Subject: Hybrid quadcopter for patrol and rescue teams

Hello,

We supply police, forestry and mountain rescue services. Their battery drones come home after half an hour, just as a search gets going. We want a petrol-electric hybrid quadcopter with a zoom and thermal camera, about 150 a year.

It should carry 2 kg besides the camera and stay up for an hour and a half with that load. Take-off mass must stay under 25 kg, the limit of our customers' permits. Summer days reach 35 °C, and they want the full load then too. If the engine stops, it needs two minutes of power to land.

Crews take off from clearings, so the turning rotors must fit in a 2.4 m circle. For the van it must pack down, without tools, to 1.15 m square and 0.8 m high. It lands on grass and gravel, sometimes hard: allow three times its weight. The camera must see straight down, 20 degrees above level, and 120 degrees to either side.

Anyone beside it, or the pilot from afar, must be able to stop the rotors and engine even if the flight computer has failed.

It has to work with what our customers own: payloads on four M4 screws, 40 by 20 mm, fed with 12 V; 900 MHz control and 1.4 GHz video ground stations; the mobile network; and our ground start box with its five-pole plug.

This is a mid-priced professional machine. Cost counts, but not ahead of getting home. Our works mills, turns, grinds, welds, cuts and bends sheet, and prints plastics; we buy in castings, forgings, extrusions, mouldings, coatings and circuit boards. Nobody here lays up carbon.

Regards,
Head of procurement

---

**Weight, lift and landing**

1. **Design for 21 kg at take-off.** My budget is 13.8 kg dry with the camera. With aluminium tubes and plates I estimate 15.8 kg, still to be weighed. Add 2 kg of payload and 2.7 kg of petrol and it is 20.5 kg. Hovering at 21 kg takes 206 N, or 51.5 N a rotor. For gusts and climbing I allow 100 N a rotor, 1.9 times the weight in all. A landing at three times the weight puts 618 N on the ground, 309 N a side.

2. **Rotors of 832 mm, between the power and the clearing.** I estimate 2,250 W for hover, from a bought 32 cc engine-generator of 2,400 W. Hover power rises as the rotor shrinks: at 700 mm it would be 2,250 × 832/700 = 2,670 W, more than the generator gives. Rotors of 1,000 mm with the same gaps would sweep a 2.5 m circle. At 832 mm, with axes 900 mm apart across and 880 mm along, the circle is 2.09 m.

**One spar through the fuel tank**

3. **An H of three straight tubes.** An X would bend its arms less, but four arm roots would meet in the body, where the fuel belongs. The H puts one 34 × 1.5 mm cross tube there, and the tank straddles it.
   - Side tubes are 30 × 1 mm. A rotor's 100 N bends one by 40 N m where it leaves the tee: 40,200/639 = 63 MPa.
   - Full lift in front and none behind twists the cross tube by 44 N m, about 18 MPa. Clamp friction and locating screws together resist it at the joints.
   - The cross tube has two 20 mm cable holes near its middle. At 2 × 100 N × 0.375 m = 75 N m I estimate 319 MPa at their edges, above the 276 MPa yield of 6061-T6. A bonded 38 mm doubler brings the estimate to 108 MPa.

4. **Engine below, petrol in the middle, electronics on top.** With the engine above the tank, petrol would need a pump and the electronics would sit in the heat. Here the tank floor is 200 mm above the carburettor's inlet, so petrol runs down. Each lobe has a weighted pick-up and a cock. The cylinder points down, outside the rotors' downwash, so a crankshaft fan must cool it: an estimated 190 W/m²K × 0.058 m² × 136 K = 1,500 W. Four rubber mounts carry the engine, and two catch bolts hold it if one tears.

**Rotors that drive directly and fold by hand**

5. **Outrunner motors without gears.** Hover needs 2.1 N m at 2,200 rpm against 2.2 N m rated; 100 N of lift needs the full 4 N m peak at 3,050 rpm. These estimates leave little or no margin, so torque and winding heat have to be measured at 35 °C before the motor is chosen. The shaft runs in two 6001 bearings. A washer and screw under it pass the lift to the lower bearing and a shoulder in the hub.

6. **Blades on spring-loaded hinges.** A bolt clamped directly on a blade would make the friction depend on the spanner. Instead it tightens on a steel bush, and a 140 N disc spring sets the friction. The blades swing in toward the body by hand.

**Standing, looking and carrying**

7. **Two braced legs.** Four legs would need four strong points; two can stand under the outer spar clamps. They lean 20° to set the skids 460 mm apart. If the feet could spread, 309 N × 95 mm = 29 N m would bend each 20 × 1 mm leg at its socket, 109 MPa. A 14 mm brace ties the feet, so the legs work mostly in compression. Foam sleeves meet the gravel.

8. **A soft-mounted camera at the nose.** Four damping balls of 1 N/mm under 0.6 kg give √(4,000/0.6)/2π = 13 Hz, well below the rotors' 37 Hz in hover. The bought gimbal's own motors give up to 0.15 N m in pan and 0.1 N m in tilt. The payload nuts sit on the tail of the same arm.

**Power that can be cut without the autopilot**

9. **Generator and battery on one 48 V board.** The generator gives 50 A. The rotors' peak is 4 × 31 = 124 A, so the pack adds 74 A through two 70 A fuses side by side. Each rotor has its own switch and fuse. A stop button and an arming key open those switches and kill the ignition without the autopilot; two outputs of the control radio do so from afar.

10. **Compass in a pod.** It sits some 145 mm above the power board, away from the heavy currents. The hood and pod lift off together after four thumb screws.

**Cables and hoses**
- Motor and CAN leads run inside the tubes, rise through a well in the tank and plug into the board from above.
- Cable holes in the tubes and decks have rubber grommets, except the small coax holes.
- Leads to the hood lie in loops, so it lifts with them plugged in.
- Two 6 mm hoses meet at the carburettor; a clip holds the longer one.

**Making 150 a year**
- Tubes: 6061, sawn and drilled. Straight lengths need no tooling.
- Clamps, tees, foot tees, motor mounts and leg sockets: milled 6061, with inside corners a cutter can follow. Propeller hub plates: milled 7075.
- Stator hubs and bells: turned 6061, the bells' windows milled. Shafts: turned stainless steel, ground for the bearings.
- Decks and camera plates: laser-cut 6061. Cradle and brackets: 5052, cut and bent.
- Tank: rotation-moulded HDPE, since its hollow lobes need no core.
- Hood: vacuum-formed ASA with 1° of draft, then drilled and routed.
- Lower panels: injection-moulded ASA. Front and rear are the same part, so one tool makes 300 a year.
- Antenna collars and pod shells: printed PA12.
- Bought: engine-generator, motor stators and magnet rings, blades, bearings, speed controllers, camera, radios, autopilot, batteries, fuel fittings, rubber mounts and fasteners.

**Assembly**
1. Press the nuts into the lower deck; build the landing gear and screw it on.
2. Hang the engine, ignition, generator controller and camera from below.
3. Clamp the cross tube on the deck, add the antenna collars, and close the tees round the side tubes.
4. Build each drive on its mount, feed its leads in and clamp it on.
5. Set the pillars, pads and tank, then the upper deck with radios and batteries, then the board.
6. Fit panels, link box, hood with pod, antennas, and last the propellers.

For service, the engine comes out from below with the tank and spar in place. The tank lifts out upward with its cocks on, once the fuel hoses and the level sensor's lead are undone and the upper deck is off.

**Check against the brief**

Two changes called for below, a stronger engine-generator and a second stop button, are not yet in the model that follows; both hold up its release. Two more, a moved camera and shield rings for the motor bearings, wait on the buyer's answer and a dust test.
- Payload 2 kg on four M4 at 40 × 20 mm: met. At three times its weight, 59 N × 26 mm = 1,530 N mm puts 31 MPa in the arm at its standoffs, against 276. Its 12 V feed: provided, up to 16 W. The 12 V socket is on the board under the hood, out of the payload's reach, so a lead runs from it down to the payload nuts. The converter gives 36 W, of which video radio, link box and camera take 20 W. The brief names neither the payloads' plug nor their watts, so both have to be asked of the buyer; the lead ends in insulated open cores, ready for the plug.
- Under 25 kg: met on the estimate of 20.5 kg; to be weighed.
- Hour and a half: to be tested. 2.7 kg of petrol at an assumed 0.5 kg/kWh and 2.75 kW lasts just under 2 h.
- Full load at 35 °C: missed. Thin air raises hover at 21 kg to about 2,330 W and cuts the generator to about 2,240 W, before the electronics take their share. Crews must carry less on such days. To cure it, the engine-generator must give 2,330 × 2,400/2,240 = 2,500 W on a cool day, plus the electronics' share; what its extra mass adds to hover has to be worked out, and the estimated 2,250 W measured before the engine is chosen.
- Two minutes without the engine: to be tested. Two thirds of the pack's 178 Wh at 2,250 W is three minutes.
- 2.4 m circle: met, 2.09 m.
- Packed size: met, 1,002 × 982 mm and 697 mm high with the antennas on and the blades folded by hand, against 1,150 mm square and 800 mm.
- Hard landing: level, to be tested. With all 309 N on a skid's tip the margin is thin: 309 N × 145 mm = 45 N m puts 208 MPa in the skid where it leaves the foot tee, and 53 N m puts 197 MPa in the leg, against 276. At the leg's lower end the foot tee bears the 53 N m alone. Printed, with a 26 mm round socket, it would see 53,000/1,071 = 49 MPa, about all that PA12 bears. So it is milled from 6061, 24 mm square, and sees 53,000/1,596 = 33 MPa; that makes each some 65 g heavier, and dearer.
- Camera view: the gimbal's travel meets it: 90° down, 25° up, 150° each way. Turned far to the side, the camera also sees a leg, and looking 20° up to the side, a frame tube and the turning blades. A clear view there stays open: the buyer must say how much of it has to be free, and the camera be hung lower or further forward to suit.
- Stop without the flight computer: from afar, provided by radio and to be tested. For someone beside it, missed while the rotors turn: the button and the key lie inside their ring. It needs a second stop button, on a stake outside the ring, that opens the same switches and kills the ignition by a radio of its own; what happens when that signal is lost has to be worked out.
- Radio links and start box: provided by the bought units and socket; to be tested with the customers' own equipment.
- Cost: not costed; parts and work have to be priced at 150 a year before release.

Weak spots still open: hover alone uses 94% of the generator even on a cool day, which the stronger one must relieve; aluminium costs about 2 kg against my budget, so that engine has to be sized for the weighed mass; and the motor bearings have only their own lips against grit, so each hub needs a shield ring, not yet drawn, unless a dust test proves that it can do without.

design.py (build123d, millimetres) builds the pieces and their assembly, and ends with product, the parts list, where each made piece names the folder of its shop programs. Its other words: bodies: what moves as one, the first standing still; joins: how the copies of a body hold; joints: a tree, each at 0 in the pose drawn; holds_by: the pair that keeps a setting, or hand, or load; loops: pins that close a linkage; cables: drawn only; order: each copy with the way it comes from, and how far; show: about six seconds of the product at work; yearly: how many are made in a year; spec: the ratings, loads, sizes and flows of such a product; drives: what moves each axis; tools: tool points with their payload; balances: it walks, flies, swims or balances. Part 1 of 4:

FILE: design.py
"""Petrol-electric hybrid quadcopter on an H of tubes. The nose points to -y."""
import functools
import math

from build123d import *


# ---------------------------------------------------------------- sizes
CLEAR = {2: 2.4, 3: 3.4, 4: 4.5, 5: 5.5, 6: 6.6}  # clearance holes
PITCH = {2: 0.4, 3: 0.5, 4: 0.7, 5: 0.8, 6: 1}
SMA_D, SMA_PITCH, SMA_HEX, SMA_THREAD, JACK_HOLE = 6.35, 0.706, 2, 6, 6.6  # SMA jack, 1/4-36 UNS
FERRULE_D, FERRULE_L, COAX_HOLE = 4, 5, 6  # the crimp of its pigtail, whose 4 mm MMCX plug passes the hole
LEAD_IN, DRAFT = 0.4, 1

# H frame
TUBE_Z, ARM_X, ARM_Y = 350, 450, 440
CROSS_D, CROSS_WALL, SIDE_D, TUBE_WALL = 34, 1.5, 30, 1
CLAMP_PLAY, CLAMP_GAP = 0.05, 0.5  # on the diameter; each half stands this far off the split
LOCATE_D = 4.1  # hole for the tip of a locating screw
TEE_WALL, TEE_SIDE, TEE_REACH, TEE_SEAT, TEE_BLEND = 2.5, 76, 72, 20, 4.2
TEE_EAR_R, TEE_EAR_Z = 5, 7.5
TEE_SCREWS = [(22.5, 24), (22.5, -24), (-36, 24.5), (-36, -24.5), (-60, 24.5), (-60, -24.5)]
TEE_JACK_X, TEE_PAD_D, TEE_PAD_Z = -30, 12, 23.5
SIDE_PAD_D, SIDE_PAD_Z = 8, 20  # seat of the screw that locates the side tube
TUBE_CABLE_D, ROOT_CABLE_X, GROMMET_LIP = 20, 36, 1.5  # cable ways
DOUBLER_D, DOUBLER_WALL, DOUBLER_L = 38, 1.9, 136  # bonded over the cross tube's cable ways
ROOT_X, ROOT_W, ROOT_L, ROOT_BOLT_Y, ROOT_WALL, ROOT_EAR, ROOT_SEAT_D = 75, 13, 56, 22.5, 3, 7, 7.5
COLLAR_X, COLLAR_W, COLLAR_WALL, COLLAR_TOP, COLLAR_LUG = 305, 10, 2.5, 26, 25
GNSS_D, GNSS_H = 28, 58

# Rotor drive: z from the tube's axis, the tube toward +y
MOTOR_D, MOUNT_LOW, MOUNT_TOP, MOUNT_WALL, MOUNT_FLOOR, COVER_T = 102, -13, 9, 2, 3, 1.5
SADDLE_FROM, SADDLE_SEAT, SADDLE_TO, SADDLE_WALL, SADDLE_W, SADDLE_EAR = 52.5, 57, 95, 2.5, 50, 6.5
SADDLE_BLEND, SADDLE_STOP_W, VENT_D, VENT_R = 5.2, 36, 16, 38
SADDLE_SCREWS = [(x, y) for x in (-21, 21) for y in (65, 87)]
SADDLE_LOCATE_Y, SADDLE_PAD_Z, MOUNT_CABLE_D, MOUNT_CABLE_Z = 76, 19, 15, -3
COVER_SCREW_R, LIGHT_W, LIGHT_H = 46, 15, 14
PHASE_HOLE, PHASE_AT = 11, (-22, 28)
ESC, ESC_PLUG = (62, 34, 10), (13, 16, 6)  # with its XT30 (2+2) pair, mated
ESC_SCREWS = [(-26, 0), (26, 0)]
BEARING_BORE, BEARING_D, BEARING_W, BEARING_RING = 12, 28, 8, 17  # 6001
HUB_LOW, HUB_TOP = MOUNT_TOP - MOUNT_FLOOR, 35  # stator hub
HUB_SPIGOT, HUB_FLANGE, HUB_FLANGE_Z, HUB_STEP, HUB_SEAT, HUB_BORE, HUB_SCREW_R = 34, 56, 15, 39, 36, 24, 23.5
STATOR_D, STATOR_Z, STATOR_H, TEETH, MAGNETS, AIR_GAP = 92, 19, 12, 36, 42, 0.5
RING_LOW, RING_TOP, RING_BORE = 10, 37, 98.4
BELL_RIM, BELL_EDGE, BELL_CONE, BELL_TOP, BELL_BOSS, BELL_LIP = 39, 41, 44, 51, 40, 94
WINDOWS, WINDOW_IN, WINDOW_OUT, SPOKE_W, WINDOW_R = 6, 23, 45, 7, 4.2
PILOT_D, PILOT_H, SHAFT_PRESS, SHAFT_SHORT, SPACER_D = 15, 3, 0.03, 0.3, 16

# Propeller
PIVOT_X, POST_XY, POST_D, CUSHION_D = 37, 11.5, 6.5, 11
PLATE_T, PLATE_W, SCALLOP_R, SCALLOP_AT = 4, 31, 12, (23, 24)
ROOT_R, ROOT_T, WASHER_T, WASHER_D, BUSH_D, BLADE_PLAY = 14, 12, 1, 22, 8, 0.2
SHIM, SPRING_D, SPRING_BORE, SPRING_T, SPRING_H = (20, 8.2, 0.5), 16, 8.2, 0.4, 0.6  # disc spring DIN 2093 C 16, 0.9 high when free and 140 N as fitted
HUB_GAP = ROOT_T + 2 * WASHER_T + SHIM[2] + SPRING_H
BLADE_Z = BELL_TOP + PLATE_T + WASHER_T + ROOT_T / 2
BLADE_ROWS = [  # radius, leading edge, chord, pitch angle, thickness, height of the leading edge
    (44, 11, 22, 0, 11, 0), (54, 11, 23, 0, 11, 0), (66, 13, 30, 8, 9.5, 2), (80, 17, 44, 16, 7.5, 4.5), (102, 22, 67, 20, 5.2, 6.5),
    (130, 24, 78, 18, 4.5, 7), (162, 24, 78, 16, 4.4, 7), (200, 23, 68, 14, 4.2, 6), (240, 22, 56, 12, 3.8, 6),
    (290, 20, 47, 10, 3.3, 5), (340, 17, 39, 8, 2.8, 5), (378, 15, 34, 7, 2.5, 4), (394, 14, 32, 6, 2.4, 4),
    (403, 12, 29, 6, 2.6, 1), (410, 5, 22, 6, 3, -7), (416, -7, 10, 6, 2.6, -18)]
TRAILING_EDGE, CAMBER = 0.9, 0.035
ROTORS = [("front left", -1, -1, -30), ("front right", 1, -1, 32), ("rear right", 1, 1, -30), ("rear left", -1, 1, 32)]

# Body
BODY_X, BODY_Y, BODY_FACET, BODY_R, SKIN = 172, 187, 175, 30, 1.6  # half width, half length, centre to a slanted facet
DECK_Z, DECK_T, UPPER_Z, UPPER_T = 325, 2.5, 403, 1.5
DECK_TOP, UPPER_TOP = DECK_Z + DECK_T, UPPER_Z + UPPER_T
SHOULDER = [(427, 0), (437, 1.6), (447, 5.5), (456, 12), (464, 22), (470, 34), (474, 47), (476, 61)]  # height, set-in
HOOD_LOW, HOOD_TOP = DECK_TOP + 0.5, SHOULDER[-1][0]  # the hood stands on its posts, clear of the deck
SEAM = [(43, DECK_Z), (45, 398), (58, 402), (84, 425), (BODY_Y + 5, 418)]  # y, z
SEAM_GAP, SEAM_R, SEAM_CORNER_R, LIP_H = 0.5, 20, 12, 5
ARCHES = [(-1, 54, 452), (1, CROSS_D + 2, TUBE_Z + CROSS_D / 2 + 1)]  # side, width, top: for the filler spout and the cross tube
GUIDE_X, GUIDE_W, GUIDE_TOP, GUIDE_LEAN = 117, 16, 436, 3  # tabs that lead the hood onto the lip
PANEL_SCREW_IN = 7.2  # from the outline
PANEL_SCREWS = [(s * x, y) for s in (-1, 1) for x, y in ((48, PANEL_SCREW_IN - BODY_Y), (97, -140), (140, -97))]
PILLAR_XY, PILLAR_D, POD_FOOT_XY, POST_TAP = 115, 8, 54, 12
MAST_X, MAST_Y, MAST_PAD_D, MAST_Z, MAST_PAD_LEAN = 123, 109, 15, 460, 20
POD_Z, POD_R, POD_FLAT, POD_BASE_H, POD_LID_H, POD_CROWN, GASKET_T, GASKET_W = 500, 93, 50, 37, 42, 42, 3, 4
POD_SCREW_R, POD_LEG_R, POD_LEG_W, POD_LEG_T = 60, 43, 9, 4
POD_CABLE_D, POD_CABLE_Y, POD_LEAD_D = 20, 37, 5  # the hole passes the lead's plug, 17.8 wide
POD_KEY_Y, POD_KEY_D, PORT_Y, PORT_D, MEMBRANE = -8, 4, -38, 4, (12, 0.3)  # pin that lets the pod on one way only; static port
POD_FOOT_R = POD_FOOT_XY * math.sqrt(2)
POD_FIX_R = POD_FOOT_R - 8  # the screw that keeps each leg on the hood

# Tank
TANK_LOW, TANK_TOP, TANK_WALL, TANK_X, TANK_Y, TANK_FACET, TANK_R = 332.5, 398, 2, 162, 172, 152, 8
TUNNEL_W, TUNNEL_TOP, TUNNEL_R, WELL = 64, 373, 6, (170, 38)  # over the cross tube; the leads rise through the well
BEADS, BEAD_L, BEAD_W, BEAD_DEPTH, BEAD_SLOPE = [(x, y) for x in (-50, 0, 50) for y in (-92, 92)], 84, 22, 3, 30
SPOUT_W, SPOUT_FLARE, FILLER_X, FILLER_HOLE, FILLER_THREAD = 48, 12, -204, 25, 32
OUTLETS, OUTLET_D, COCK_TURNS = [(-75, 104), (75, -104)], 16, (210, 60)  # one in each lobe, and the way its hose leaves
COCK_THREAD, COCK_PITCH, BOSS_L, COCK_Z, COCK_R, COCK_REACH, COCK_PLUG, FUEL_BORE = 13.16, 1.337, 8, -20, 7.5, 24, 8, 3  # G1/4
PICK_UP_D, PICK_UP_L, PICK_UPS = 12, 17, [(75, 56), (-75, -56)]
SENSOR_AT, SENSOR_D, SENSOR_H = (75, 104), 18, 18
HOSE_D, CLIP_AT, CLIP_FOOT = 6, 56, 10  # the clip stands this far along the rear hose
PAD, PAD_T, PAD_R = 22, 6, 5
LOWER_PADS, UPPER_PADS = [(x, s * y) for s in (-1, 1) for x, y in ((-132, 53), (0, 98), (132, 53))], [(x, y) for x in (-100, 100) for y in (-76, 76)]

# Landing gear
LEG_Y, LEG_LEAN, LEG_D, SKID_X, SKID_D, SKID_L, SLEEVE_D, SLEEVE_L = -ROOT_BOLT_Y, 20, 20, 230, 18, 344, 38, 140
SKID_Z, BRACE_Z, BRACE_D, GEAR_PLAY = SLEEVE_D / 2, 69, 14, 0.4
FOOT_WALL, FOOT_L, FOOT_H, FOOT_SEAT, FOOT_BOLT, FOOT_BLEND, SKID_BOLT_Y = 2.5, 54, 80, 12, 30, 5.2, 20
BRACE_SEAT, BRACE_SOCKET, BRACE_BOLT = 16, 42, 30  # from the leg's axis
SOCKET_D, SOCKET_END, SOCKET_SEAT, SOCKET_ARM, SOCKET_ARM_X, SOCKET_BLEND = 26, 48, 14, (14, 104, 11), -2, 6.2
PINCH_X, PINCH_Z, PINCH_GRIP, PINCH_EAR, SLIT_W, SAW_D, SAW_AT = -19, 41, 10, 23, 1.5, 50, (-33, -35)  # from the leg's axis, and along it from the deck
LEG_SPAN = (DECK_Z - SKID_Z) / math.cos(math.radians(LEG_LEAN))
LEG_TOP_X = SKID_X - (DECK_Z - SKID_Z) * math.tan(math.radians(LEG_LEAN))
BRACE_X = SKID_X - (BRACE_Z - SKID_Z) * math.tan(math.radians(LEG_LEAN))
LEG_L = LEG_SPAN - FOOT_SEAT - SOCKET_SEAT

# Engine-generator: z from the crankshaft
CRANK_Z, THROW, ROD_L, BORE, JOURNAL_D = 212, 14, 52, 38, 12
LUG_X, LUG_Z, LUG_Y, GENERATOR_D, GENERATOR_Y = 47, 26, 48, 84, -58
CRADLE_T, CRADLE_R, CRADLE_X, CRADLE_LOW, CRADLE_ARCH = 3, 3, 60, 16, 45
BUFFER_D, BUFFER_H, BUFFERS, BUFFER_STUD = 20, 20, [(x, y) for x in (-45, 45) for y in (-27, 27)], 10
CRADLE_TOP = DECK_Z - BUFFER_H - CRANK_Z
THROTTLE_X, SERVO_Z, CARB_Z, HORN_L, HORN_Y, LINK_T, THROTTLE_TURN = 62, -8, -52, 14, -23, 2, 37.5
SERVO_CASE, SERVO_MID, SERVO_UP, SERVO_EARS, SERVO_EAR_T = (40.4, 36.7, 20), 10.1, 10, 54.5, 2.5  # standard servo
SERVO_SCREWS = [(SERVO_MID + s * 49.5 / 2, z) for s in (-1, 1) for z in (-5, 5)]
CATCHES, CATCH_HOLE, CATCH_SPACER, CATCH_WASHER = [(-45, 0), (45, 0)], 12, (8, 4.3, 28), (16, 4.3, 1.5)  # they hold the engine if a mount tears
FAN_D, FAN_EYE, FAN_BLADES, FAN_FROM, FAN_TO = 80, 58, 22, 37, 58  # on the crankshaft's rear end
SCROLL_R, SCROLL_SHIFT, SCROLL_FROM, SCROLL_TO, SCROLL_WALL = 44, (-5, -12), 34, 62, 1.5
FIN, FIN_TOP, FIN_PITCH, FINS, COWL_W, COWL_FRONT, COWL_T = (70, 68, 2), -42, 6, 8, 75, -14, 1
SILENCER_AT, SILENCER_D = (-90, 0), 34
EXHAUST_MOUTH, EXHAUST_SLANT = 38, 55  # the stub is cut off aslant, this far along its axis
IGNITION_AT, IGNITION, IGNITION_LOW, BRACKET_T, BRACKET_R = (-84, -66), (26, 20, 112), 178, 3, 3
IGNITION_SCREW_Z, IGNITION_FOOT, IGNITION_BOLTS = (256, 280), 33, [(-8, -27), (8, -27)]
IGNITION_BRACKET_W = 30
CONTROLLER_Y, CONTROLLER, CONTROLLER_EAR_T = 130, (110, 60, 30), 3
CONTROLLER_SCREWS = [(x, y) for x in (-48, 48) for y in (-22, 22)]
BUTTON_AT, BUTTON_D = (0, 106), 12
KEY_AT, KEY_SOCKET, KEY, KEY_IN, KEY_EAR_T = (128, 54), (30, 25, 14), (34, 21, 10), 10, 3  # XT90 arming key
KEY_SCREWS, KEY_GRIP = [(-8, -17), (-8, 17)], 0.04
CLINCH = {3: (6.3, 1.5, 4.2), 4: (7.9, 2, 5.4), 6: (11, 4, 8.7)}  # body, its height, shank

# Camera
CAMERA_Y, BALL_Z, BALL_R, BALL_SPLIT, PAN, TILT = -205, 185, 45, 32, -22, 20
DAMPER_D, DAMPER_H, DAMPER_WALL, DAMPER_HOLE, DAMPER_HEAD = 17, 15, 1.2, 8, 12  # hollow balls of 1 N/mm: the camera rides at 13 Hz
HANGER_H, ARM_T, TRAY_T, CAMERA_PLATE = 30, 2.5, 2.5, (80, 76, 9)
DAMPERS = [(x, y) for x in (-30, 30) for y in (-28, 28)]
HANGERS = [(x, y) for x in (-18, 18) for y in (-128, -158)]
PAYLOAD_Y, PAYLOAD_PITCH = -102, (40, 20)  # four M4 nuts for a payload, on the camera arm's tail
CAMERA_SCREWS = [(x, y) for x in (-13, 13) for y in (-13, 13)]
TRAY_CATCHES, TRAY_CATCH_HOLE, TRAY_SPACER, TRAY_WASHER = [(-32, 0), (32, 0)], 9, (5, 3.2, 22), (12, 3.2, 1)  # they hold the camera if a mount tears
ARM_Z = DECK_Z - HANGER_H - ARM_T
TRAY_Z = ARM_Z - DAMPER_H - TRAY_T

# Electrics
BOARD, BOARD_R, BOARD_RISE = (96, 140, 1.6), 3, 10
BOARD_Z = UPPER_TOP + BOARD_RISE
BOARD_SCREWS = [*((x, y) for x in (-42, 42) for y in (-64, 64)), (0, 6)]
BOARD_SOCKETS = {"autopilot": (0, -64), "control radio": (-25, -64), "heading receiver": (25, -64), "video radio": (37, 53), "button": (28, 64),
                 "ignition": (-42, -24), "hybrid controller": (-42, 25), "link box": (-42, 37), "camera": (42, -26), "key": (42, 25), "payload": (42, 37)}  # JST PH
PLUG, PLUG_PINS, PLUG_HOLE = (15.6, 8, 20), (-3.6, 3.6), 4.5  # XT60
PACK_PLUG, PACK_PINS, PACK_HOLE, PACK_PLUG_AT = (30, 44, 13), (-8, 8), 7.2, (2, 60)  # 8 mm bullets, 150 A
GENERATOR_PLUG, GENERATOR_PINS, GENERATOR_HOLE, GENERATOR_PLUG_AT = (20, 10, 24), (-5, 5), 5.2, (-24, 56)  # 6 mm bullets, 80 A
MOTOR_PLUGS = [(-16, -1), (16, -1), (16, 13), (-16, 13)]
CAN_SOCKETS = [(-42, -12), (42, -12), (42, 12), (-42, 12)]  # of the speed controllers
RISER_X = 59  # the slots through which the leads come up beside the board
BATTERY, BATTERY_X, STRAP_Y, STRAP_W, STRAP_T = (44, 138, 40), 96, 35, 20, 1
RADIO, RADIOS = (48, 66, 15), [(-28, -118, 0), (28, -118, 0), (0, 138, 90)]
RADIO_SCREWS = [(0, -25), (0, 25)]
AUTOPILOT, COMPASS_D, COMPASS_H, TAPE_T = (80, 44, 17), 60, 16, 2
BOX, BOX_AT, BOX_TURN, BOX_Z = (82, 62, 30), (-207, 116), 45, 349
BOX_SCREWS = [(-26, -20), (-26, 20)]
STARTER_D, STARTER_FROM, STARTER_L = 26, 150, 74  # along the left leg

UP = (Align.CENTER, Align.CENTER, Align.MIN)
DOWN = (Align.CENTER, Align.CENTER, Align.MAX)
CUT = Mode.SUBTRACT


# ---------------------------------------------------------------- features, used inside BuildPart
def plane_at(at, along):
    return Plane(origin=at, z_dir=along)


def rod(d, at, along, length):
    """A cylinder from a point along a direction."""
    return Solid.make_cylinder(d / 2, length, plane_at(at, along))


def turned(points):
    """A solid of revolution about z through (radius, z) corners."""
    with BuildPart() as p:
        with BuildSketch(Plane.XZ):
            Polygon(*points, align=None)
        revolve(axis=Axis.Z)
    return p.part


def ring(outer, inner, length):
    with BuildPart() as p:
        Cylinder(outer / 2, length, align=UP)
        Cylinder(inner / 2, length, align=UP, mode=CUT)
    return p.part


def polar(r, count, start=0):
    return [(r * math.cos(a := math.radians(start + 360 * k / count)), r * math.sin(a)) for k in range(count)]


def octagon(x, y, facet, r, inset=0):
    """The body's plan, set in from its outline."""
    x, y, reach = x - inset, y - inset, (facet - inset) * math.sqrt(2)
    half = [(x, x - reach), (x, reach - x), (reach - y, y), (y - reach, y)]
    with BuildSketch() as s:
        Polygon(*half, *[(-a, -b) for a, b in half], align=None)
        fillet(s.vertices(), r)
    return s.sketch


def body_plan(inset=0, r=None):
    return octagon(BODY_X, BODY_Y, BODY_FACET, r or BODY_R - inset, inset)


def tapped(d, at, along, depth):
    """A blind tapped hole: thread to depth, then the tap drill and its point."""
    r, end = (d - PITCH[d]) / 2, depth + 3 * PITCH[d]
    return plane_at(at, along) * turned([(0, 0), (d / 2, 0), (d / 2, depth), (r, depth), (r, end), (0, end + 0.6 * r)])


def lead_in(d, at, along):
    """The chamfer at a bore's mouth."""
    return plane_at(at, along) * turned([(0, 0), (d / 2 + LEAD_IN, 0), (d / 2 - 1, LEAD_IN + 1), (0, LEAD_IN + 1)])


# ---------------------------------------------------------------- H frame
CROSS_L, SIDE_L = 2 * (ARM_X - TEE_SEAT), 2 * (ARM_Y - SADDLE_SEAT)
ROOT_HOLES = [(-ROOT_CABLE_X, 1, TUBE_CABLE_D), (0, -1, LOCATE_D), (ROOT_CABLE_X, 1, TUBE_CABLE_D)]  # x, up or down, diameter
CROSS_HOLES = ROOT_HOLES + [(s * x, way, d) for s in (-1, 1) for x, way, d in ((COLLAR_X, 1, COAX_HOLE), (ARM_X + TEE_JACK_X, -1, COAX_HOLE), (ARM_X + TEE_JACK_X, 1, LOCATE_D))]
SIDE_HOLES = [(SADDLE_LOCATE_Y - ARM_Y, 1), (0, 1), (0, -1), (ARM_Y - SADDLE_LOCATE_Y, 1)]  # y, up or down


def spar(d, wall, length, holes):
    """A tube along x, drilled from above and below."""
    with BuildPart() as p:
        with BuildSketch(Plane.YZ):
            Circle(d / 2)
            Circle(d / 2 - wall, mode=CUT)
        extrude(amount=length / 2, both=True)
        for x, way, size in holes:
            add(rod(size, (x, 0, 0), (0, 0, way), d), mode=CUT)
    return p.part


def make_cross_tube():
    return spar(CROSS_D, CROSS_WALL, CROSS_L, CROSS_HOLES)


def make_cross_tube_doubler():
    return spar(DOUBLER_D, DOUBLER_WALL, DOUBLER_L, ROOT_HOLES)


def tube_grommet(outer, inner):
    """A rubber grommet in the top of a tube that lies along x."""
    with BuildPart() as p:
        Cylinder(TUBE_CABLE_D / 2 + GROMMET_LIP, outer, align=UP)
        add(spar(outer + 2, (outer - inner) / 2 + 2, outer, []), mode=Mode.INTERSECT)
        add(spar(outer, (outer - inner) / 2, outer, [(0, 1, TUBE_CABLE_D + 0.2)]), mode=CUT)
        Cylinder(TUBE_CABLE_D / 2 - GROMMET_LIP, outer, align=UP, mode=CUT)
    return p.part


def make_side_tube():
    with BuildPart() as p:
        with BuildSketch(Plane.XZ):
            Circle(SIDE_D / 2)
            Circle(SIDE_D / 2 - TUBE_WALL, mode=CUT)
        extrude(amount=SIDE_L / 2, both=True)
        add(rod(TUBE_CABLE_D, (0, 0, 0), (-1, 0, 0), SIDE_D), mode=CUT)
        for y, way in SIDE_HOLES:
            add(rod(LOCATE_D, (0, y, 0), (0, 0, way), SIDE_D), mode=CUT)
    return p.part


def tee_plan():
    """The flange along the split, with its ears."""
    with BuildSketch() as s:
        half_x, half_y = SIDE_D / 2 + TEE_WALL, CROSS_D / 2 + TEE_WALL
        Rectangle(2 * half_x, TEE_SIDE)
        Rectangle(TEE_REACH, 2 * half_y, align=(Align.MAX, Align.CENTER))
        for x, y in TEE_SCREWS:
            with Locations((x / 2, y) if x > 0 else (x, y / 2)):
                SlotCenterToCenter(abs(x if x > 0 else y), 2 * TEE_EAR_R, rotation=0 if x > 0 else 90)
        fillet([v for v in s.vertices() if v.X > 1 - TEE_REACH and abs(v.Y) < TEE_SIDE / 2 - 1 and min(abs(v.X - half_x), abs(abs(v.Y) - half_y)) < 0.01], TEE_BLEND)
    return s.sketch


def capsule(r, start, centre):
    """A round bar along x from start, with a ball end about centre."""
    with BuildPart() as p:
        with BuildSketch(Plane.XZ):
            with BuildLine():
                Polyline((centre + r, 0), (start, 0), (start, -r), (centre, -r))
                RadiusArc((centre, -r), (centre + r, 0), -r)
            make_face()
        revolve(axis=Axis.X)
    return p.part


@functools.cache
def tee_half():
    """The half above the split; the cross tube comes from -x."""
    with BuildPart() as p:
        add(rod(SIDE_D + 2 * TEE_WALL, (0, -TEE_SIDE / 2, 0), (0, 1, 0), TEE_SIDE))
        add(capsule(CROSS_D / 2 + TEE_WALL, -TEE_REACH, -TEE_SEAT / 4))
        with BuildSketch():
            add(tee_plan())
        extrude(amount=TEE_EAR_Z)
        add(rod(TEE_PAD_D, (TEE_JACK_X, 0, 0), (0, 0, 1), TEE_PAD_Z))
        Cylinder(SIDE_PAD_D / 2, SIDE_PAD_Z, align=UP)
        Cylinder(2, SIDE_PAD_Z, align=UP, mode=CUT)
        add(rod(SIDE_D + CLAMP_PLAY, (0, -TEE_SIDE, 0), (0, 1, 0), 2 * TEE_SIDE), mode=CUT)
        add(capsule((CROSS_D + CLAMP_PLAY) / 2, -2 * TEE_REACH, -TEE_SEAT + 0.2), mode=CUT)
        split(bisect_by=Plane.XY.offset(CLAMP_GAP))
    return p.part


def make_tee_top():
    with BuildPart() as p:
        add(tee_half())
        for x, y in TEE_SCREWS:
            add(rod(CLEAR[3], (x, y, 0), (0, 0, 1), TEE_EAR_Z), mode=CUT)
        add(rod(4, (TEE_JACK_X, 0, 0), (0, 0, 1), TEE_PAD_Z), mode=CUT)
    return p.part


def make_tee_bottom():
    with BuildPart() as p:
        add(tee_half())
        for x, y in TEE_SCREWS:
            add(rod(3, (x, y, 0), (0, 0, 1), TEE_EAR_Z), mode=CUT)
        add(rod(SMA_D, (TEE_JACK_X, 0, 0), (0, 0, 1), TEE_PAD_Z), mode=CUT)
    return p.part


ROOT_H = TUBE_Z - DECK_TOP


def root_half(section):
    """Half of a clamp on the cross tube, from its outline across the tube."""
    with BuildPart() as p:
        with BuildSketch(Plane.YZ):
            add(section)
            Circle((CROSS_D + CLAMP_PLAY) / 2, mode=CUT)
            with Locations((0, CLAMP_GAP)):
                Rectangle(2 * ROOT_L, ROOT_L, align=(Align.CENTER, Align.MAX), mode=CUT)
        extrude(amount=ROOT_W / 2, both=True)
        for y in (-ROOT_BOLT_Y, ROOT_BOLT_Y):
            add(rod(CLEAR[4], (0, y, 0), (0, 0, 1), ROOT_H), mode=CUT)
    return p.part


def make_root_clamp():
    with BuildSketch() as s:
        Rectangle(ROOT_L, 2 * ROOT_H)
    return root_half(s.sketch)


def make_root_cap():
    with BuildSketch() as s:
        Circle(CROSS_D / 2 + ROOT_WALL)
        Rectangle(ROOT_L, 2 * ROOT_EAR)
        fillet([v for v in s.vertices() if abs(v.Y - ROOT_EAR) < 0.01 and abs(v.X) < ROOT_L / 2 - 1], SADDLE_BLEND)
    with BuildPart() as p:
        add(root_half(s.sketch))
        for y in (-ROOT_BOLT_Y, ROOT_BOLT_Y):  # seats of the bolts' heads
            add(rod(ROOT_SEAT_D, (0, y, ROOT_EAR), (0, 0, 1), ROOT_H), mode=CUT)
    return p.part


COLLAR_LUG_W = 10


def make_antenna_collar():
    with BuildPart() as p:
        add(rod(CROSS_D + 2 * COLLAR_WALL, (-COLLAR_W / 2, 0, 0), (1, 0, 0), COLLAR_W))
        add(turned([(0, 10), (9, 10), (9, 14), (GNSS_D / 2 + 1, 20), (GNSS_D / 2 + 1, COLLAR_TOP), (0, COLLAR_TOP)]))
        with BuildSketch(Plane.XZ):
            with Locations((0, -COLLAR_LUG + 5)):
                SlotCenterToCenter(10, 8, rotation=90)
            with Locations((0, -COLLAR_LUG)):
                Circle(CLEAR[3] / 2, mode=CUT)
        extrude(amount=COLLAR_LUG_W / 2, both=True)
        add(rod(CROSS_D + 0.1, (-GNSS_D, 0, 0), (1, 0, 0), 2 * GNSS_D), mode=CUT)
        Box(2 * COLLAR_W, 2, CROSS_D, align=DOWN, mode=CUT)
        add(rod(JACK_HOLE, (0, 0, 0), (0, 0, 1), COLLAR_TOP), mode=CUT)
        with BuildSketch():  # trap for the jack's nut
            RegularPolygon(4.2, 6, major_radius=False, rotation=30)
        extrude(amount=COLLAR_TOP - COLLAR_WALL, mode=CUT)
    return p.part


# ---------------------------------------------------------------- rotor drive
def saddle():
    """Section of the upper half of the tube clamp."""
    with BuildSketch() as s:
        Circle(SIDE_D / 2 + SADDLE_WALL)
        Rectangle(SADDLE_W, 2 * SADDLE_EAR)
        r, pad = SIDE_D / 2 + SADDLE_WALL, 4.5  # a flat for the locating screw, run out to the sleeve
        a = math.atan2(pad, SADDLE_PAD_Z) + math.acos(r / math.hypot(pad, SADDLE_PAD_Z))
        Polygon((0, 0), (r * math.sin(a), r * math.cos(a)), (pad, SADDLE_PAD_Z), (-pad, SADDLE_PAD_Z), (-r * math.sin(a), r * math.cos(a)), align=None)
        fillet([v for v in s.vertices() if abs(v.Y - SADDLE_EAR) < 0.01 and abs(v.X) < SADDLE_W / 2 - 1], SADDLE_BLEND)
        Circle((SIDE_D + CLAMP_PLAY) / 2, mode=CUT)
        with Locations((0, CLAMP_GAP)):
            Rectangle(2 * SADDLE_W, SADDLE_W, align=(Align.CENTER, Align.MAX), mode=CUT)
    return s.sketch


def make_motor_mount():
    with BuildPart() as p:
        with BuildSketch(Plane.XY.offset(MOUNT_LOW)) as plan:
            Circle(MOTOR_D / 2)
            Rectangle(SADDLE_W, SADDLE_SEAT, align=(Align.CENTER, Align.MIN))
            fillet([v for v in plan.vertices() if 10 < v.Y < SADDLE_SEAT - 1], 6)
        extrude(amount=MOUNT_TOP - MOUNT_LOW)
        with BuildSketch(Plane.XZ.offset(-SADDLE_SEAT)):
            add(saddle())
        extrude(amount=SADDLE_SEAT - SADDLE_TO)
        with Locations((0, (SADDLE_FROM + SADDLE_SEAT) / 2, 0)):  # the wall that the tube's end stops on
            Box(SADDLE_STOP_W, SADDLE_SEAT - SADDLE_FROM, SADDLE_PAD_Z, align=UP)
        with BuildSketch(Plane.XY.offset(MOUNT_LOW)) as bay:  # bay of the speed controller
            Circle(MOTOR_D / 2 - MOUNT_WALL)
            with Locations(*polar(COVER_SCREW_R, 4, 45)):
                Circle(4, mode=CUT)
            fillet([v for v in bay.vertices() if abs(v.Y) > 1 and abs(math.hypot(v.X, v.Y) - MOTOR_D / 2 + MOUNT_WALL) < 0.01], 4.5)
            with Locations((0, -MOTOR_D / 2)):
                Rectangle(LIGHT_W, 20)
        extrude(amount=HUB_LOW - MOUNT_LOW, mode=CUT)
        add(rod(MOUNT_CABLE_D, (0, SADDLE_SEAT, MOUNT_CABLE_Z), (0, -1, 0), 15), mode=CUT)
        for (x, y), d in [((0, 0), HUB_SPIGOT), (PHASE_AT, PHASE_HOLE), *((at, VENT_D) for at in polar(VENT_R, 4)), *((at, CLEAR[4]) for at in polar(HUB_SCREW_R, 4, 45))]:
            add(rod(d, (x, y, HUB_LOW), (0, 0, 1), MOUNT_FLOOR), mode=CUT)
        add(lead_in(HUB_SPIGOT, (0, 0, MOUNT_TOP), (0, 0, -1)), mode=CUT)
        for x, y in polar(COVER_SCREW_R, 4, 45):
            add(tapped(3, (x, y, MOUNT_LOW), (0, 0, 1), 8), mode=CUT)
        for x, y in SADDLE_SCREWS:
            add(rod(3, (x, y, 0), (0, 0, 1), SADDLE_PAD_Z), mode=CUT)
        add(rod(4, (0, SADDLE_LOCATE_Y, 0), (0, 0, 1), SADDLE_PAD_Z), mode=CUT)
    return p.part


def make_mount_cap():
    with BuildPart() as p:
        with BuildSketch(Plane.XZ.offset(-SADDLE_SEAT - CLAMP_GAP)):
            add(saddle())
        extrude(amount=SADDLE_SEAT + CLAMP_GAP - SADDLE_TO)
        for x, y in SADDLE_SCREWS:
            add(rod(CLEAR[3], (x, y, 0), (0, 0, 1), SADDLE_EAR), mode=CUT)
            add(rod(6, (x, y, SADDLE_EAR), (0, 0, 1), SADDLE_EAR), mode=CUT)
    return p.part


def make_mount_cover():
    with BuildPart() as p:
        with BuildSketch():
            Circle(MOTOR_D / 2)
            with Locations(*polar(COVER_SCREW_R, 4, 45), *ESC_SCREWS):
                Circle(CLEAR[3] / 2, mode=CUT)
            with Locations((-20, -30), (20, -30), (-20, 30), (20, 30)):  # vents
                SlotOverall(16, 5, mode=CUT)
            with Locations((0, -MOTOR_D / 2)):  # the navigation light shines downward too
                RectangleRounded(LIGHT_W, 10, 1, mode=CUT)
        extrude(amount=COVER_T)
    return p.part


HUB_OUTSIDE = [(HUB_SPIGOT / 2 - 0.03 - LEAD_IN, HUB_LOW), (HUB_SPIGOT / 2 - 0.03, HUB_LOW + LEAD_IN), (HUB_SPIGOT / 2 - 0.03, MOUNT_TOP), (HUB_FLANGE / 2, MOUNT_TOP),
               (HUB_FLANGE / 2, HUB_FLANGE_Z), (HUB_STEP / 2, HUB_FLANGE_Z), (HUB_STEP / 2, STATOR_Z), (HUB_SEAT / 2 - 0.02, STATOR_Z),
               (HUB_SEAT / 2 - 0.02, HUB_TOP - LEAD_IN), (HUB_SEAT / 2 - 0.02 - LEAD_IN, HUB_TOP)]
SEAT_R = (BEARING_D + 0.02) / 2  # play for the retaining compound
HUB_INSIDE = [(BEARING_D / 2 + LEAD_IN, HUB_TOP), (SEAT_R, HUB_TOP - LEAD_IN), (SEAT_R, HUB_TOP - BEARING_W), (HUB_BORE / 2, HUB_TOP - BEARING_W),
              (HUB_BORE / 2, HUB_LOW + BEARING_W), (SEAT_R, HUB_LOW + BEARING_W), (SEAT_R, HUB_LOW + LEAD_IN), (BEARING_D / 2 + LEAD_IN, HUB_LOW)]


def make_stator_hub():
    with BuildPart() as p:
        add(turned(HUB_OUTSIDE + HUB_INSIDE))
        for x, y in polar(HUB_SCREW_R, 4, 45):
            add(rod(4, (x, y, MOUNT_TOP), (0, 0, 1), HUB_FLANGE_Z - MOUNT_TOP), mode=CUT)
    return p.part


BELL_OUTSIDE = [(BELL_BOSS / 2 - LEAD_IN, BELL_TOP), (BELL_BOSS / 2, BELL_TOP - LEAD_IN), (BELL_BOSS / 2, BELL_CONE), (MOTOR_D / 2 - 2, BELL_EDGE), (MOTOR_D / 2, BELL_RIM), (MOTOR_D / 2, RING_TOP)]
POSTS = [(x, y) for x in (-POST_XY, POST_XY) for y in (-POST_XY, POST_XY)]


def make_bell():
    with BuildPart() as p:
        lip = RING_BORE / 2 - 0.02
        add(turned([(BEARING_BORE / 2, BELL_TOP - LEAD_IN), (BEARING_BORE / 2 + LEAD_IN, BELL_TOP), *BELL_OUTSIDE, (lip, RING_TOP), (lip, HUB_TOP), (BELL_LIP / 2, HUB_TOP), (BELL_LIP / 2, RING_TOP),
                    (SPACER_D / 2, RING_TOP), (SPACER_D / 2, HUB_TOP), (BEARING_BORE / 2, HUB_TOP)]))
        with BuildSketch(Plane.XY.offset(HUB_TOP)) as windows:
            Circle(WINDOW_OUT)
            Circle(WINDOW_IN, mode=CUT)
            with PolarLocations(WINDOW_OUT / 2 + 2, WINDOWS):
                Rectangle(WINDOW_OUT, SPOKE_W, mode=CUT)
            fillet(windows.vertices(), WINDOW_R)
        extrude(amount=BELL_TOP - HUB_TOP, mode=CUT)
        for x, y in POSTS:
            add(rod(3, (x, y, RING_TOP), (0, 0, 1), BELL_TOP - RING_TOP), mode=CUT)
    return p.part


SHAFT_LOW = HUB_LOW + SHAFT_SHORT
JOURNAL_R = (BEARING_BORE - 0.01) / 2  # ground to g5: the bell draws out once the screw under it is undone
SHAFT_OUTSIDE = [(JOURNAL_R - LEAD_IN, SHAFT_LOW), (JOURNAL_R, SHAFT_LOW + LEAD_IN), (JOURNAL_R, HUB_TOP), ((BEARING_BORE + SHAFT_PRESS) / 2, HUB_TOP + 1),
                 ((BEARING_BORE + SHAFT_PRESS) / 2, BELL_TOP), (PILOT_D / 2 - 0.02, BELL_TOP), (PILOT_D / 2 - 0.02, BELL_TOP + PILOT_H - LEAD_IN), (PILOT_D / 2 - 0.02 - LEAD_IN, BELL_TOP + PILOT_H)]
SHAFT_TAP, SHAFT_WASHER = 12, (15, 5.3, 1)


def make_rotor_shaft():
    with BuildPart() as p:
        add(turned([(0, SHAFT_LOW), *SHAFT_OUTSIDE, (0, BELL_TOP + PILOT_H)]))
        add(tapped(5, (0, 0, SHAFT_LOW), (0, 0, 1), SHAFT_TAP), mode=CUT)
    return p.part


SPACER_L, SPACER_BORE = HUB_TOP - HUB_LOW - 2 * BEARING_W, 12.2


def make_bearing_spacer():
    return ring(SPACER_D, SPACER_BORE, SPACER_L)


def make_bearing_inner():
    return ring(BEARING_RING, BEARING_BORE, BEARING_W)


def make_bearing_outer():
    with BuildPart() as p:
        add(ring(BEARING_D, BEARING_RING + 0.4, BEARING_W))
        chamfer([e for e in p.edges().filter_by(GeomType.CIRCLE) if e.radius > BEARING_D / 2 - 1], 0.3)
    return p.part


def stator_core(d, yoke, bore, teeth, tooth, height):
    with BuildPart() as p:
        with BuildSketch():
            Circle(yoke / 2)
            with PolarLocations((d + yoke) / 4 - 1, teeth):
                Rectangle((d - yoke) / 2, tooth)
            with PolarLocations(d / 2 - 0.85, teeth):
                Rectangle(1.5, math.pi * d / teeth - 2)
            if yoke - bore > 20:
                Circle(yoke / 2 - 3, mode=CUT)
                Circle(bore / 2 + 3)
                with PolarLocations((yoke + bore) / 4, 6):
                    Rectangle((yoke - bore) / 2 - 2, 4)
            Circle(bore / 2, mode=CUT)
        extrude(amount=height)
        add(lead_in(bore, (0, 0, 0), (0, 0, 1)), mode=CUT)
    return p.part


def winding(d, yoke, teeth, tooth, height):
    """A coil on each tooth, and the ring of wire that links them."""
    with BuildPart() as p:
        with Locations((0, 0, height / 2)):
            with PolarLocations((d + yoke) / 4 - 0.8, teeth):
                Box((d - yoke) / 2 - 2, math.pi * yoke / teeth - 0.6, height + 5)
                Box((d - yoke) / 2, tooth, height, mode=CUT)
        with Locations((0, 0, -2)):
            add(ring(yoke + 2, yoke - 3, 1.5))
    return p.part


def make_stator():
    return stator_core(STATOR_D, 66, HUB_SEAT, TEETH, 2.6, STATOR_H)


def make_stator_winding():
    return winding(STATOR_D, 66, TEETH, 2.6, STATOR_H)


def make_magnet_ring():
    with BuildPart() as p:
        with Locations((0, 0, RING_LOW)):
            add(ring(MOTOR_D, RING_BORE, RING_TOP - RING_LOW))
        add(lead_in(RING_BORE, (0, 0, RING_TOP), (0, 0, -1)), mode=CUT)
        with Locations((0, 0, STATOR_Z - 1)):
            with PolarLocations(STATOR_D / 2 + AIR_GAP + 1.5, MAGNETS):
                Box(3, 5.6, STATOR_H + 2, align=UP)
        with Locations((0, 0, RING_TOP - 1)):  # the row of flutes under the rim
            with PolarLocations(MOTOR_D / 2, MAGNETS):
                Box(1, 1.5, 6, align=DOWN, mode=CUT)
    return p.part


def make_speed_controller():
    with BuildPart() as p:
        Box(*ESC[:2], ESC[2] - 4, align=UP)
        fillet(p.edges().filter_by(Axis.Z), 3)
        with Locations((-24, 0, ESC[2] - 4), (24, 0, ESC[2] - 4)):
            Cylinder(4, 26, rotation=(90, 0, 0))
        with Locations((0, (ESC[1] + ESC_PLUG[1]) / 2, 3.5)):
            Box(*ESC_PLUG, align=UP)
        for x, y in ESC_SCREWS:
            add(rod(3, (x, y, 0), (0, 0, 1), 6), mode=CUT)
    return p.part


def make_navigation_light():
    with BuildPart() as p:
        with Locations((0, -MOTOR_D / 2 + 4, MOUNT_LOW)):
            Box(LIGHT_W - 0.2, 8, HUB_LOW - MOUNT_LOW, align=UP)
        Cylinder(MOTOR_D / 2, MOTOR_D, mode=Mode.INTERSECT)
        with Locations((0, -MOTOR_D / 2 + 8, MOUNT_LOW)):
            Box(LIGHT_W + 6, 8, LIGHT_H, align=UP)
    return p.part


# ---------------------------------------------------------------- propeller
PIVOTS, PIVOT_HOLE = [(-PIVOT_X, 0), (PIVOT_X, 0)], 5.1


def hub_outline():
    with BuildSketch() as s:
        SlotCenterToCenter(2 * PIVOT_X, PLATE_W)
        with GridLocations(2 * SCALLOP_AT[0], 2 * SCALLOP_AT[1], 2, 2):
            Circle(SCALLOP_R, mode=CUT)
        with Locations(*PIVOTS):
            Circle(PIVOT_HOLE / 2, mode=CUT)
    return s.sketch


def make_hub_plate():
    with BuildPart() as p:
        extrude(hub_outline(), amount=PLATE_T)
        with Locations(*POSTS):
            Cylinder(POST_D / 2, PLATE_T + HUB_GAP, align=UP)
            Cylinder(CLEAR[3] / 2, PLATE_T + HUB_GAP, align=UP, mode=CUT)
        Cylinder(PILOT_D / 2, PLATE_T, align=UP, mode=CUT)
        add(lead_in(PILOT_D, (0, 0, 0), (0, 0, 1)), mode=CUT)
    return p.part


def make_hub_cap():
    with BuildPart() as p:
        extrude(hub_outline(), amount=PLATE_T)
        with Locations(*POSTS):
            Cylinder(CLEAR[3] / 2, PLATE_T, align=UP, mode=CUT)
        Cylinder(PILOT_D / 2, PLATE_T, align=UP, mode=CUT)
    return p.part


def make_hub_cushion():
    return ring(CUSHION_D, POST_D, HUB_GAP)


BUSH_L, BUSH_BORE = HUB_GAP, 5.1  # the bolt is tightened on the bush, and the disc spring alone sets the hinge's friction


def make_blade_bush():
    return ring(BUSH_D - BLADE_PLAY, BUSH_BORE, BUSH_L)


def make_blade_washer():
    return ring(WASHER_D, BUSH_D + 0.4, WASHER_T)


def make_blade_spring():
    return turned([(SPRING_D / 2, 0), (SPRING_D / 2, SPRING_T), (SPRING_BORE / 2, SPRING_H), (SPRING_BORE / 2, SPRING_H - SPRING_T)])


def chord_point(row, hand, along, up):
    """A point of a blade section: along the chord from the leading edge (0 to 1), and mm above it."""
    r, lead, chord, angle, _, z = row
    a = math.radians(angle)
    return Vector(r - PIVOT_X, hand * (lead - along * chord * math.cos(a)), z - along * chord * math.sin(a) + up)


def camber_at(row, along):
    return 4 * CAMBER * row[2] * min(max(row[0] - BLADE_ROWS[1][0], 0) / 50, 1) * along * (1 - along)


def blade_section(row, hand):
    half = lambda u: (row[4] / 2 - 0.15) * 2.6 * math.sqrt(u) * (1 - u) + TRAILING_EDGE / 2 * u
    stations = [1, 0.85, 0.65, 0.45, 0.27, 0.13, 0.05, 0.012]
    side = lambda way: [chord_point(row, hand, u, camber_at(row, u) + way * half(u)) for u in stations]
    points = [*side(1), chord_point(row, hand, 0, 0), *side(-1)[::-1]]
    steps = [math.sqrt(u) for u in stations]
    return Wire([Edge.make_spline(points, parameters=[*(-s for s in steps), 0, *steps[::-1]]), Edge.make_line(points[-1], points[0])])


def blade_rows(count=44):
    """Rows at even steps along the blade, on curves through BLADE_ROWS that never overshoot them."""
    pairs = list(zip(BLADE_ROWS, BLADE_ROWS[1:]))
    steps = [math.hypot(b[0] - a[0], 2 * (b[5] - a[5])) for a, b in pairs]
    rates = [[(v - u) / h for u, v in zip(a, b)] for (a, b), h in zip(pairs, steps)]
    slopes = [rates[0], *([2 * p * q / (p + q) if p * q > 0 else 0 for p, q in zip(a, b)] for a, b in zip(rates, rates[1:])), rates[-1]]
    rows = []
    for i in range(count):
        s, k = i * sum(steps) / (count - 1), 0
        while k < len(steps) - 1 and s > steps[k]:
            s, k = s - steps[k], k + 1
        t, h = s / steps[k], steps[k]
        rows.append([(1 + 2 * t) * (1 - t) ** 2 * a + t * (1 - t) ** 2 * h * p + t * t * (3 - 2 * t) * b + t * t * (t - 1) * h * q for a, b, p, q in zip(*pairs[k], slopes[k], slopes[k + 1])])
    return rows


@functools.cache
def blade(hand):
    """A blade about its pivot; hand 1 turns anticlockwise seen from above."""
    with BuildPart() as p:
        add(Solid.make_loft([blade_section(row, hand) for row in blade_rows()]))
        Cylinder(ROOT_R, ROOT_T, rotation=(0, 0, 180))
        Cylinder(BUSH_D / 2, ROOT_T, mode=CUT)
    return p.part


def make_blade_ccw():
    return blade(1)


def make_blade_cw():
    return blade(-1)


# ---------------------------------------------------------------- decks and body
PILLARS = [(x, y) for x in (-PILLAR_XY, PILLAR_XY) for y in (-PILLAR_XY, PILLAR_XY)]
POD_FEET = polar(POD_FOOT_R, 4, 45)
POD_FIXES = polar(POD_FIX_R, 4, 45)
ROOT_XS = (-ROOT_X, ROOT_X, -LEG_TOP_X, LEG_TOP_X)  # the outer clamps stand on the legs
ROOT_BOLTS = [(x, y) for x in ROOT_XS for y in (-ROOT_BOLT_Y, ROOT_BOLT_Y)]
SOCKET_SCREWS = (-2 * ROOT_BOLT_Y, 0, 2 * ROOT_BOLT_Y)  # from the leg; two of them are the outer clamp's bolts
LEG_SCREWS = [(s * LEG_TOP_X, LEG_Y + SOCKET_SCREWS[0]) for s in (1, -1)]
COCKS = [Pos(x, y, TANK_LOW) * Rot(0, 0, turn) for (x, y), turn in zip(OUTLETS, COCK_TURNS)]
DECK_CLIP = [tuple((COCKS[0] * Pos(CLIP_AT, -CLIP_FOOT)).position)[:2]]
BODY_SCREWS = [(s * x, s * y) for s in (1, -1) for x, y in PANEL_SCREWS]
DECK_IGNITION = [(IGNITION_AT[0] + x, IGNITION_AT[1] + IGNITION[1] / 2 + y) for x, y in IGNITION_BOLTS]
DECK_CONTROLLER = [(x, CONTROLLER_Y + y) for x, y in CONTROLLER_SCREWS]
DECK_KEY = [(KEY_AT[0] + x, KEY_AT[1] + y) for x, y in KEY_SCREWS]
DECK_CABLE_Y, DECK_SLOT = 24, (56, 16)


def make_lower_deck():
    with BuildPart() as p:
        with BuildSketch():
            add(body_plan(0.5))
            for d, places in ((CLEAR[4], ROOT_BOLTS + LEG_SCREWS + PILLARS + HANGERS), (CLEAR[3], BODY_SCREWS), (CLINCH[3][2], DECK_IGNITION + DECK_KEY + DECK_CLIP),
                              (CLINCH[4][2], DECK_CONTROLLER + CATCHES + [(0, 0)]), (CLINCH[6][2], BUFFERS)):
                with Locations(*places):
                    Circle(d / 2, mode=CUT)
            with Locations((0, -DECK_CABLE_Y), (0, DECK_CABLE_Y)):
                SlotOverall(*DECK_SLOT, mode=CUT)
            with Locations((0, -61), (0, 61)):  # windows
                RectangleRounded(124, 34, 12, mode=CUT)
            with Locations((-54, -116), SENSOR_AT, *(tuple((cock * Pos(5, 0)).position)[:2] for cock in COCKS)):  # the tank lifts out with its cocks on
                Circle(22, mode=CUT)
            with Locations((0, CONTROLLER_Y + 12)):
                RectangleRounded(76, 48, 12, mode=CUT)
        extrude(amount=DECK_T)
    return p.part


RADIO_PLACES = [Pos(x, y, UPPER_TOP) * Rot(0, 0, turn) for x, y, turn in RADIOS]
DECK_RADIO = [tuple((at * Pos(x, y)).position)[:2] for at in RADIO_PLACES for x, y in RADIO_SCREWS]


def make_upper_deck():
    with BuildPart() as p:
        with BuildSketch():
            add(body_plan(7))
            for d, places in ((CLEAR[4], PILLARS + POD_FEET), (CLEAR[3], BOARD_SCREWS + DECK_RADIO)):
                with Locations(*places):
                    Circle(d / 2, mode=CUT)
            with Locations((-RISER_X, 0), (RISER_X, 0)):
                SlotOverall(*DECK_SLOT, rotation=90, mode=CUT)
            with Locations((0, -32), (0, 36)):
                RectangleRounded(72, 44, 12, mode=CUT)
            with Locations(*[(s * BATTERY_X + k * (BATTERY[0] + STRAP_T) / 2, y) for s in (-1, 1) for k in (-1, 1) for y in (-STRAP_Y, STRAP_Y)]):
                RectangleRounded(3, STRAP_W + 3, 1, mode=CUT)
            with Locations((-141, 0), (141, 0)):
                RectangleRounded(30, 120, 12, mode=CUT)
            with Locations((-78, -108), (78, -108), (-72, 108), (72, 108)):
                Circle(20, mode=CUT)
            with Locations((0, 92)):
                RectangleRounded(76, 30, 10, mode=CUT)
            with Locations((0, -163)):
                SlotOverall(70, 18, mode=CUT)
        extrude(amount=UPPER_T)
    return p.part


PILLAR_L, POD_POST_L = UPPER_Z - DECK_TOP, HOOD_TOP - SKIN - UPPER_TOP


def post(length):
    with BuildPart() as p:
        Cylinder(PILLAR_D / 2, length, align=UP)
        add(tapped(4, (0, 0, 0), (0, 0, 1), POST_TAP), mode=CUT)
        add(tapped(4, (0, 0, length), (0, 0, -1), POST_TAP), mode=CUT)
    return p.part


def make_pillar():
    return post(PILLAR_L)


def make_pod_post():
    return post(POD_POST_L)


def drafted(inset, top=HOOD_TOP):
    """The body's upright part, which leans in from the deck."""
    with BuildPart() as p:
        extrude(Pos(0, 0, DECK_TOP) * body_plan(inset), amount=top - DECK_TOP, taper=DRAFT)
    return p.part


MASTS = [(-MAST_X, MAST_Y), (MAST_X, MAST_Y)]

@functools.cache
def skin(wall=0):
    """The body's outside, or with wall the room in it."""
    rows, set_in = [], (SHOULDER[0][0] - DECK_TOP) * math.tan(math.radians(DRAFT))
    for k, (z, inset) in enumerate(SHOULDER):
        (z0, i0), (z1, i1) = SHOULDER[max(k - 1, 0)], SHOULDER[min(k + 1, len(SHOULDER) - 1)]
        lean = 0 if k == 0 else math.pi / 2 if k == len(SHOULDER) - 1 else math.atan2(i1 - i0, z1 - z0)
        rows.append(Pos(0, 0, z - wall * math.sin(lean)) * body_plan(set_in + inset + wall * math.cos(lean), BODY_R - set_in + inset / 3 - wall))
    with BuildPart() as p:
        with BuildSketch(Plane.XY.offset(MAST_Z - wall)):  # pads of the antennas, which run back into the shoulder
            for x, y in MASTS:
                SlotCenterPoint((x - math.copysign(MAST_PAD_D / 2, x), y - MAST_PAD_D / 2), (x, y), MAST_PAD_D - 2 * wall * math.tan(math.radians(45 - MAST_PAD_LEAN / 2)))
        extrude(amount=SHOULDER[0][0] - MAST_Z, taper=-MAST_PAD_LEAN)
        add(drafted(wall + 0.5), mode=Mode.INTERSECT)
        loft(rows)
        add(drafted(wall, SHOULDER[0][0]))
    return p.part


def below_seam(rise=0, gap=0):
    """All that lies under the front seam, which may be raised, or moved toward the hood by a gap."""
    with BuildPart() as p:
        with BuildSketch(Plane.YZ) as s:
            Polygon(*[(gap - y, z + (rise + gap) * (z > DECK_Z)) for y, z in SEAM], (-SEAM[-1][0], DECK_Z), align=None)
            fillet([v for v in s.vertices() if -SEAM[-1][0] + 1 < v.X < -SEAM[2][0] + 1], SEAM_R)
            fillet([v for v in s.vertices() if abs(v.X - gap + SEAM[1][0]) < 0.01], SEAM_CORNER_R)
        extrude(amount=BODY_X + 5, both=True)
    return p.part


HOOD_HOLES = [((0, POD_CABLE_Y), POD_CABLE_D), ((0, POD_KEY_Y), POD_KEY_D + 1), (BUTTON_AT, BUTTON_D + 0.2), *((at, CLEAR[4]) for at in POD_FEET), *((at, CLEAR[3]) for at in POD_FIXES)]


def make_hood():
    with BuildPart() as p:
        add(skin())
        add(skin(SKIN), mode=CUT)
        for turn in (0, 180):
            add(below_seam(gap=SEAM_GAP), rotation=(0, 0, turn), mode=CUT)
        for way, width, top in ARCHES:
            with BuildSketch(Plane.YZ.offset(way * BODY_X)):
                with Locations((0, top / 2)):
                    SlotOverall(top, width, rotation=90)
            extrude(amount=30, both=True, mode=CUT)
        split(bisect_by=Plane.XY.offset(HOOD_LOW))
        for x, y in MASTS:
            add(rod(JACK_HOLE, (x, y, MAST_Z), (0, 0, -1), SKIN), mode=CUT)
        for (x, y), d in HOOD_HOLES:
            add(rod(d, (x, y, HOOD_TOP), (0, 0, -1), SKIN), mode=CUT)
    return p.part


INSERT_D, INSERT_L, BOSS_D, PANEL_BOSS_H, LIP_INSET = 4, 4, 9, 6, SKIN + SEAM_GAP


GUIDE_FOOT = SEAM[3][1] - 1


def guide_tab(side, above=0):
    """A tab on the lip of a slanted facet, leaning inward; with above, the room over it as well."""
    face = lambda z: BODY_FACET - LIP_INSET - (z - DECK_TOP) * math.tan(math.radians(DRAFT))
    knee = GUIDE_FOOT + LIP_H - 1
    outside = [(face(GUIDE_FOOT), GUIDE_FOOT), (face(knee), knee), (face(knee) - GUIDE_LEAN, GUIDE_TOP)]
    inside = [(r - SKIN, z) for r, z in outside]
    with BuildPart() as p:
        with BuildSketch(Plane.XZ.rotated((0, 0, side * 45 - 90))):
            Polygon(*([(outside[0][0], GUIDE_FOOT), (outside[0][0], GUIDE_TOP + above), (inside[2][0], GUIDE_TOP + above)] if above else outside), *inside[::-1], align=None)
        extrude(amount=3 * GUIDE_W, both=True)
        with BuildSketch(Plane.XZ):
            with Locations((side * GUIDE_X, GUIDE_FOOT)):
                Trapezoid(GUIDE_W, GUIDE_TOP + above - GUIDE_FOOT, 90 if above else 80, align=(Align.CENTER, Align.MIN))
        extrude(amount=BODY_Y, mode=Mode.INTERSECT)
    return p.part


def make_lower_panel():
    with BuildPart() as p:
        add(drafted(0))
        add(drafted(SKIN), mode=CUT)
        add(below_seam(), mode=Mode.INTERSECT)
        for inset, rise in ((SKIN / 2, 0), (LIP_INSET, LIP_H)):  # a step, and on it the lip that the hood drops over
            with BuildPart():
                add(drafted(inset))
                add(drafted(LIP_INSET + SKIN), mode=CUT)
                add(below_seam(rise), mode=Mode.INTERSECT)
                add(below_seam(-SKIN), mode=CUT)
                Box(3 * BODY_X, 2 * SEAM[1][0] + 10, 2 * HOOD_TOP, mode=CUT)
        for side in (-1, 1):
            add(guide_tab(side))
        with BuildSketch(Plane.XY.offset(DECK_TOP + PANEL_BOSS_H)):  # bosses, each with a web to the wall
            for x, y in PANEL_SCREWS:
                with Locations((x, y)):
                    Circle(INSERT_D)
                    Rectangle(2, PANEL_SCREW_IN - SKIN / 2, rotation=180 + (abs(x) > BODY_X / 2) * math.copysign(45, x), align=(Align.CENTER, Align.MIN))
        extrude(amount=-PANEL_BOSS_H, taper=DRAFT)
        for x, y in PANEL_SCREWS:
            add(rod(INSERT_D, (x, y, DECK_TOP), (0, 0, 1), PANEL_BOSS_H), mode=CUT)
    return p.part


def bowl(flat, height, wall=0):
    """Half of the pod, flat side at z = 0 and rim at z = height; with wall, the room in it."""
    with BuildPart() as p:
        with BuildSketch(Plane.XZ):
            with Locations((flat, height)):
                Ellipse(POD_R - flat - wall, height - wall)
            with Locations((0, wall)):
                Rectangle(flat, height, align=Align.MIN)
            Rectangle(POD_R + 1, height, align=Align.MIN, mode=Mode.INTERSECT)
        revolve(axis=Axis.Z)
    return p.part


POD_SCREWS, POD_LEG_SCREWS, POD_SEAT = polar(POD_SCREW_R, 4), polar(POD_LEG_R, 4, 45), 4
POD_SQUEEZE = 1  # a third of the gasket, which is closed-cell nitrile foam


def make_pod_base():
    with BuildPart() as p:
        add(bowl(POD_FLAT, POD_BASE_H))
        add(bowl(POD_FLAT, POD_BASE_H, SKIN), mode=CUT)
        inner = POD_R - GASKET_W - SEAM_GAP
        add(turned([(POD_R - 1.5, POD_BASE_H - 6), (POD_R - 1, POD_BASE_H), (inner, POD_BASE_H), (inner, POD_BASE_H + LIP_H), (inner - SKIN, POD_BASE_H + LIP_H), (inner - SKIN, POD_BASE_H - 2)]))
        for x, y in POD_SCREWS:
            add(rod(BOSS_D + 2, (x, y, 2.5), (0, 0, 1), POD_BASE_H - 2.5))
            add(rod(CLEAR[3], (x, y, 0), (0, 0, 1), POD_BASE_H), mode=CUT)
            add(rod(6.6, (x, y, 0), (0, 0, 1), POD_BASE_H - POD_SEAT), mode=CUT)
        for x, y in POD_LEG_SCREWS:
            add(rod(BOSS_D, (x, y, 1), (0, 0, 1), 8))
            add(rod(INSERT_D, (x, y, 0), (0, 0, 1), 9), mode=CUT)
        add(rod(POD_KEY_D, (0, POD_KEY_Y, 0), (0, 0, -1), POD_Z - HOOD_TOP + SKIN + 1))
        for d, y in ((POD_CABLE_D, POD_CABLE_Y), (PORT_D, PORT_Y)):
            add(rod(d, (0, y, 0), (0, 0, 1), SKIN), mode=CUT)
    return p.part


def make_pod_lid():
    with BuildPart() as p:
        add(bowl(POD_CROWN, POD_LID_H))
        add(bowl(POD_CROWN, POD_LID_H, SKIN), mode=CUT)
        add(turned([(POD_R - 1.5, POD_LID_H - 6), (POD_R - 1, POD_LID_H), (POD_R - GASKET_W, POD_LID_H), (POD_R - GASKET_W, POD_LID_H - 3)]))
        end = POD_LID_H + GASKET_T - POD_SQUEEZE
        for x, y in POD_SCREWS:
            add(rod(BOSS_D, (x, y, 4.5), (0, 0, 1), end - 4.5))
            add(rod(INSERT_D, (x, y, end), (0, 0, -1), 9), mode=CUT)
    return p.part


def make_pod_gasket():
    return ring(2 * POD_R, 2 * (POD_R - GASKET_W), GASKET_T)


POD_LEG_H = POD_Z - HOOD_TOP
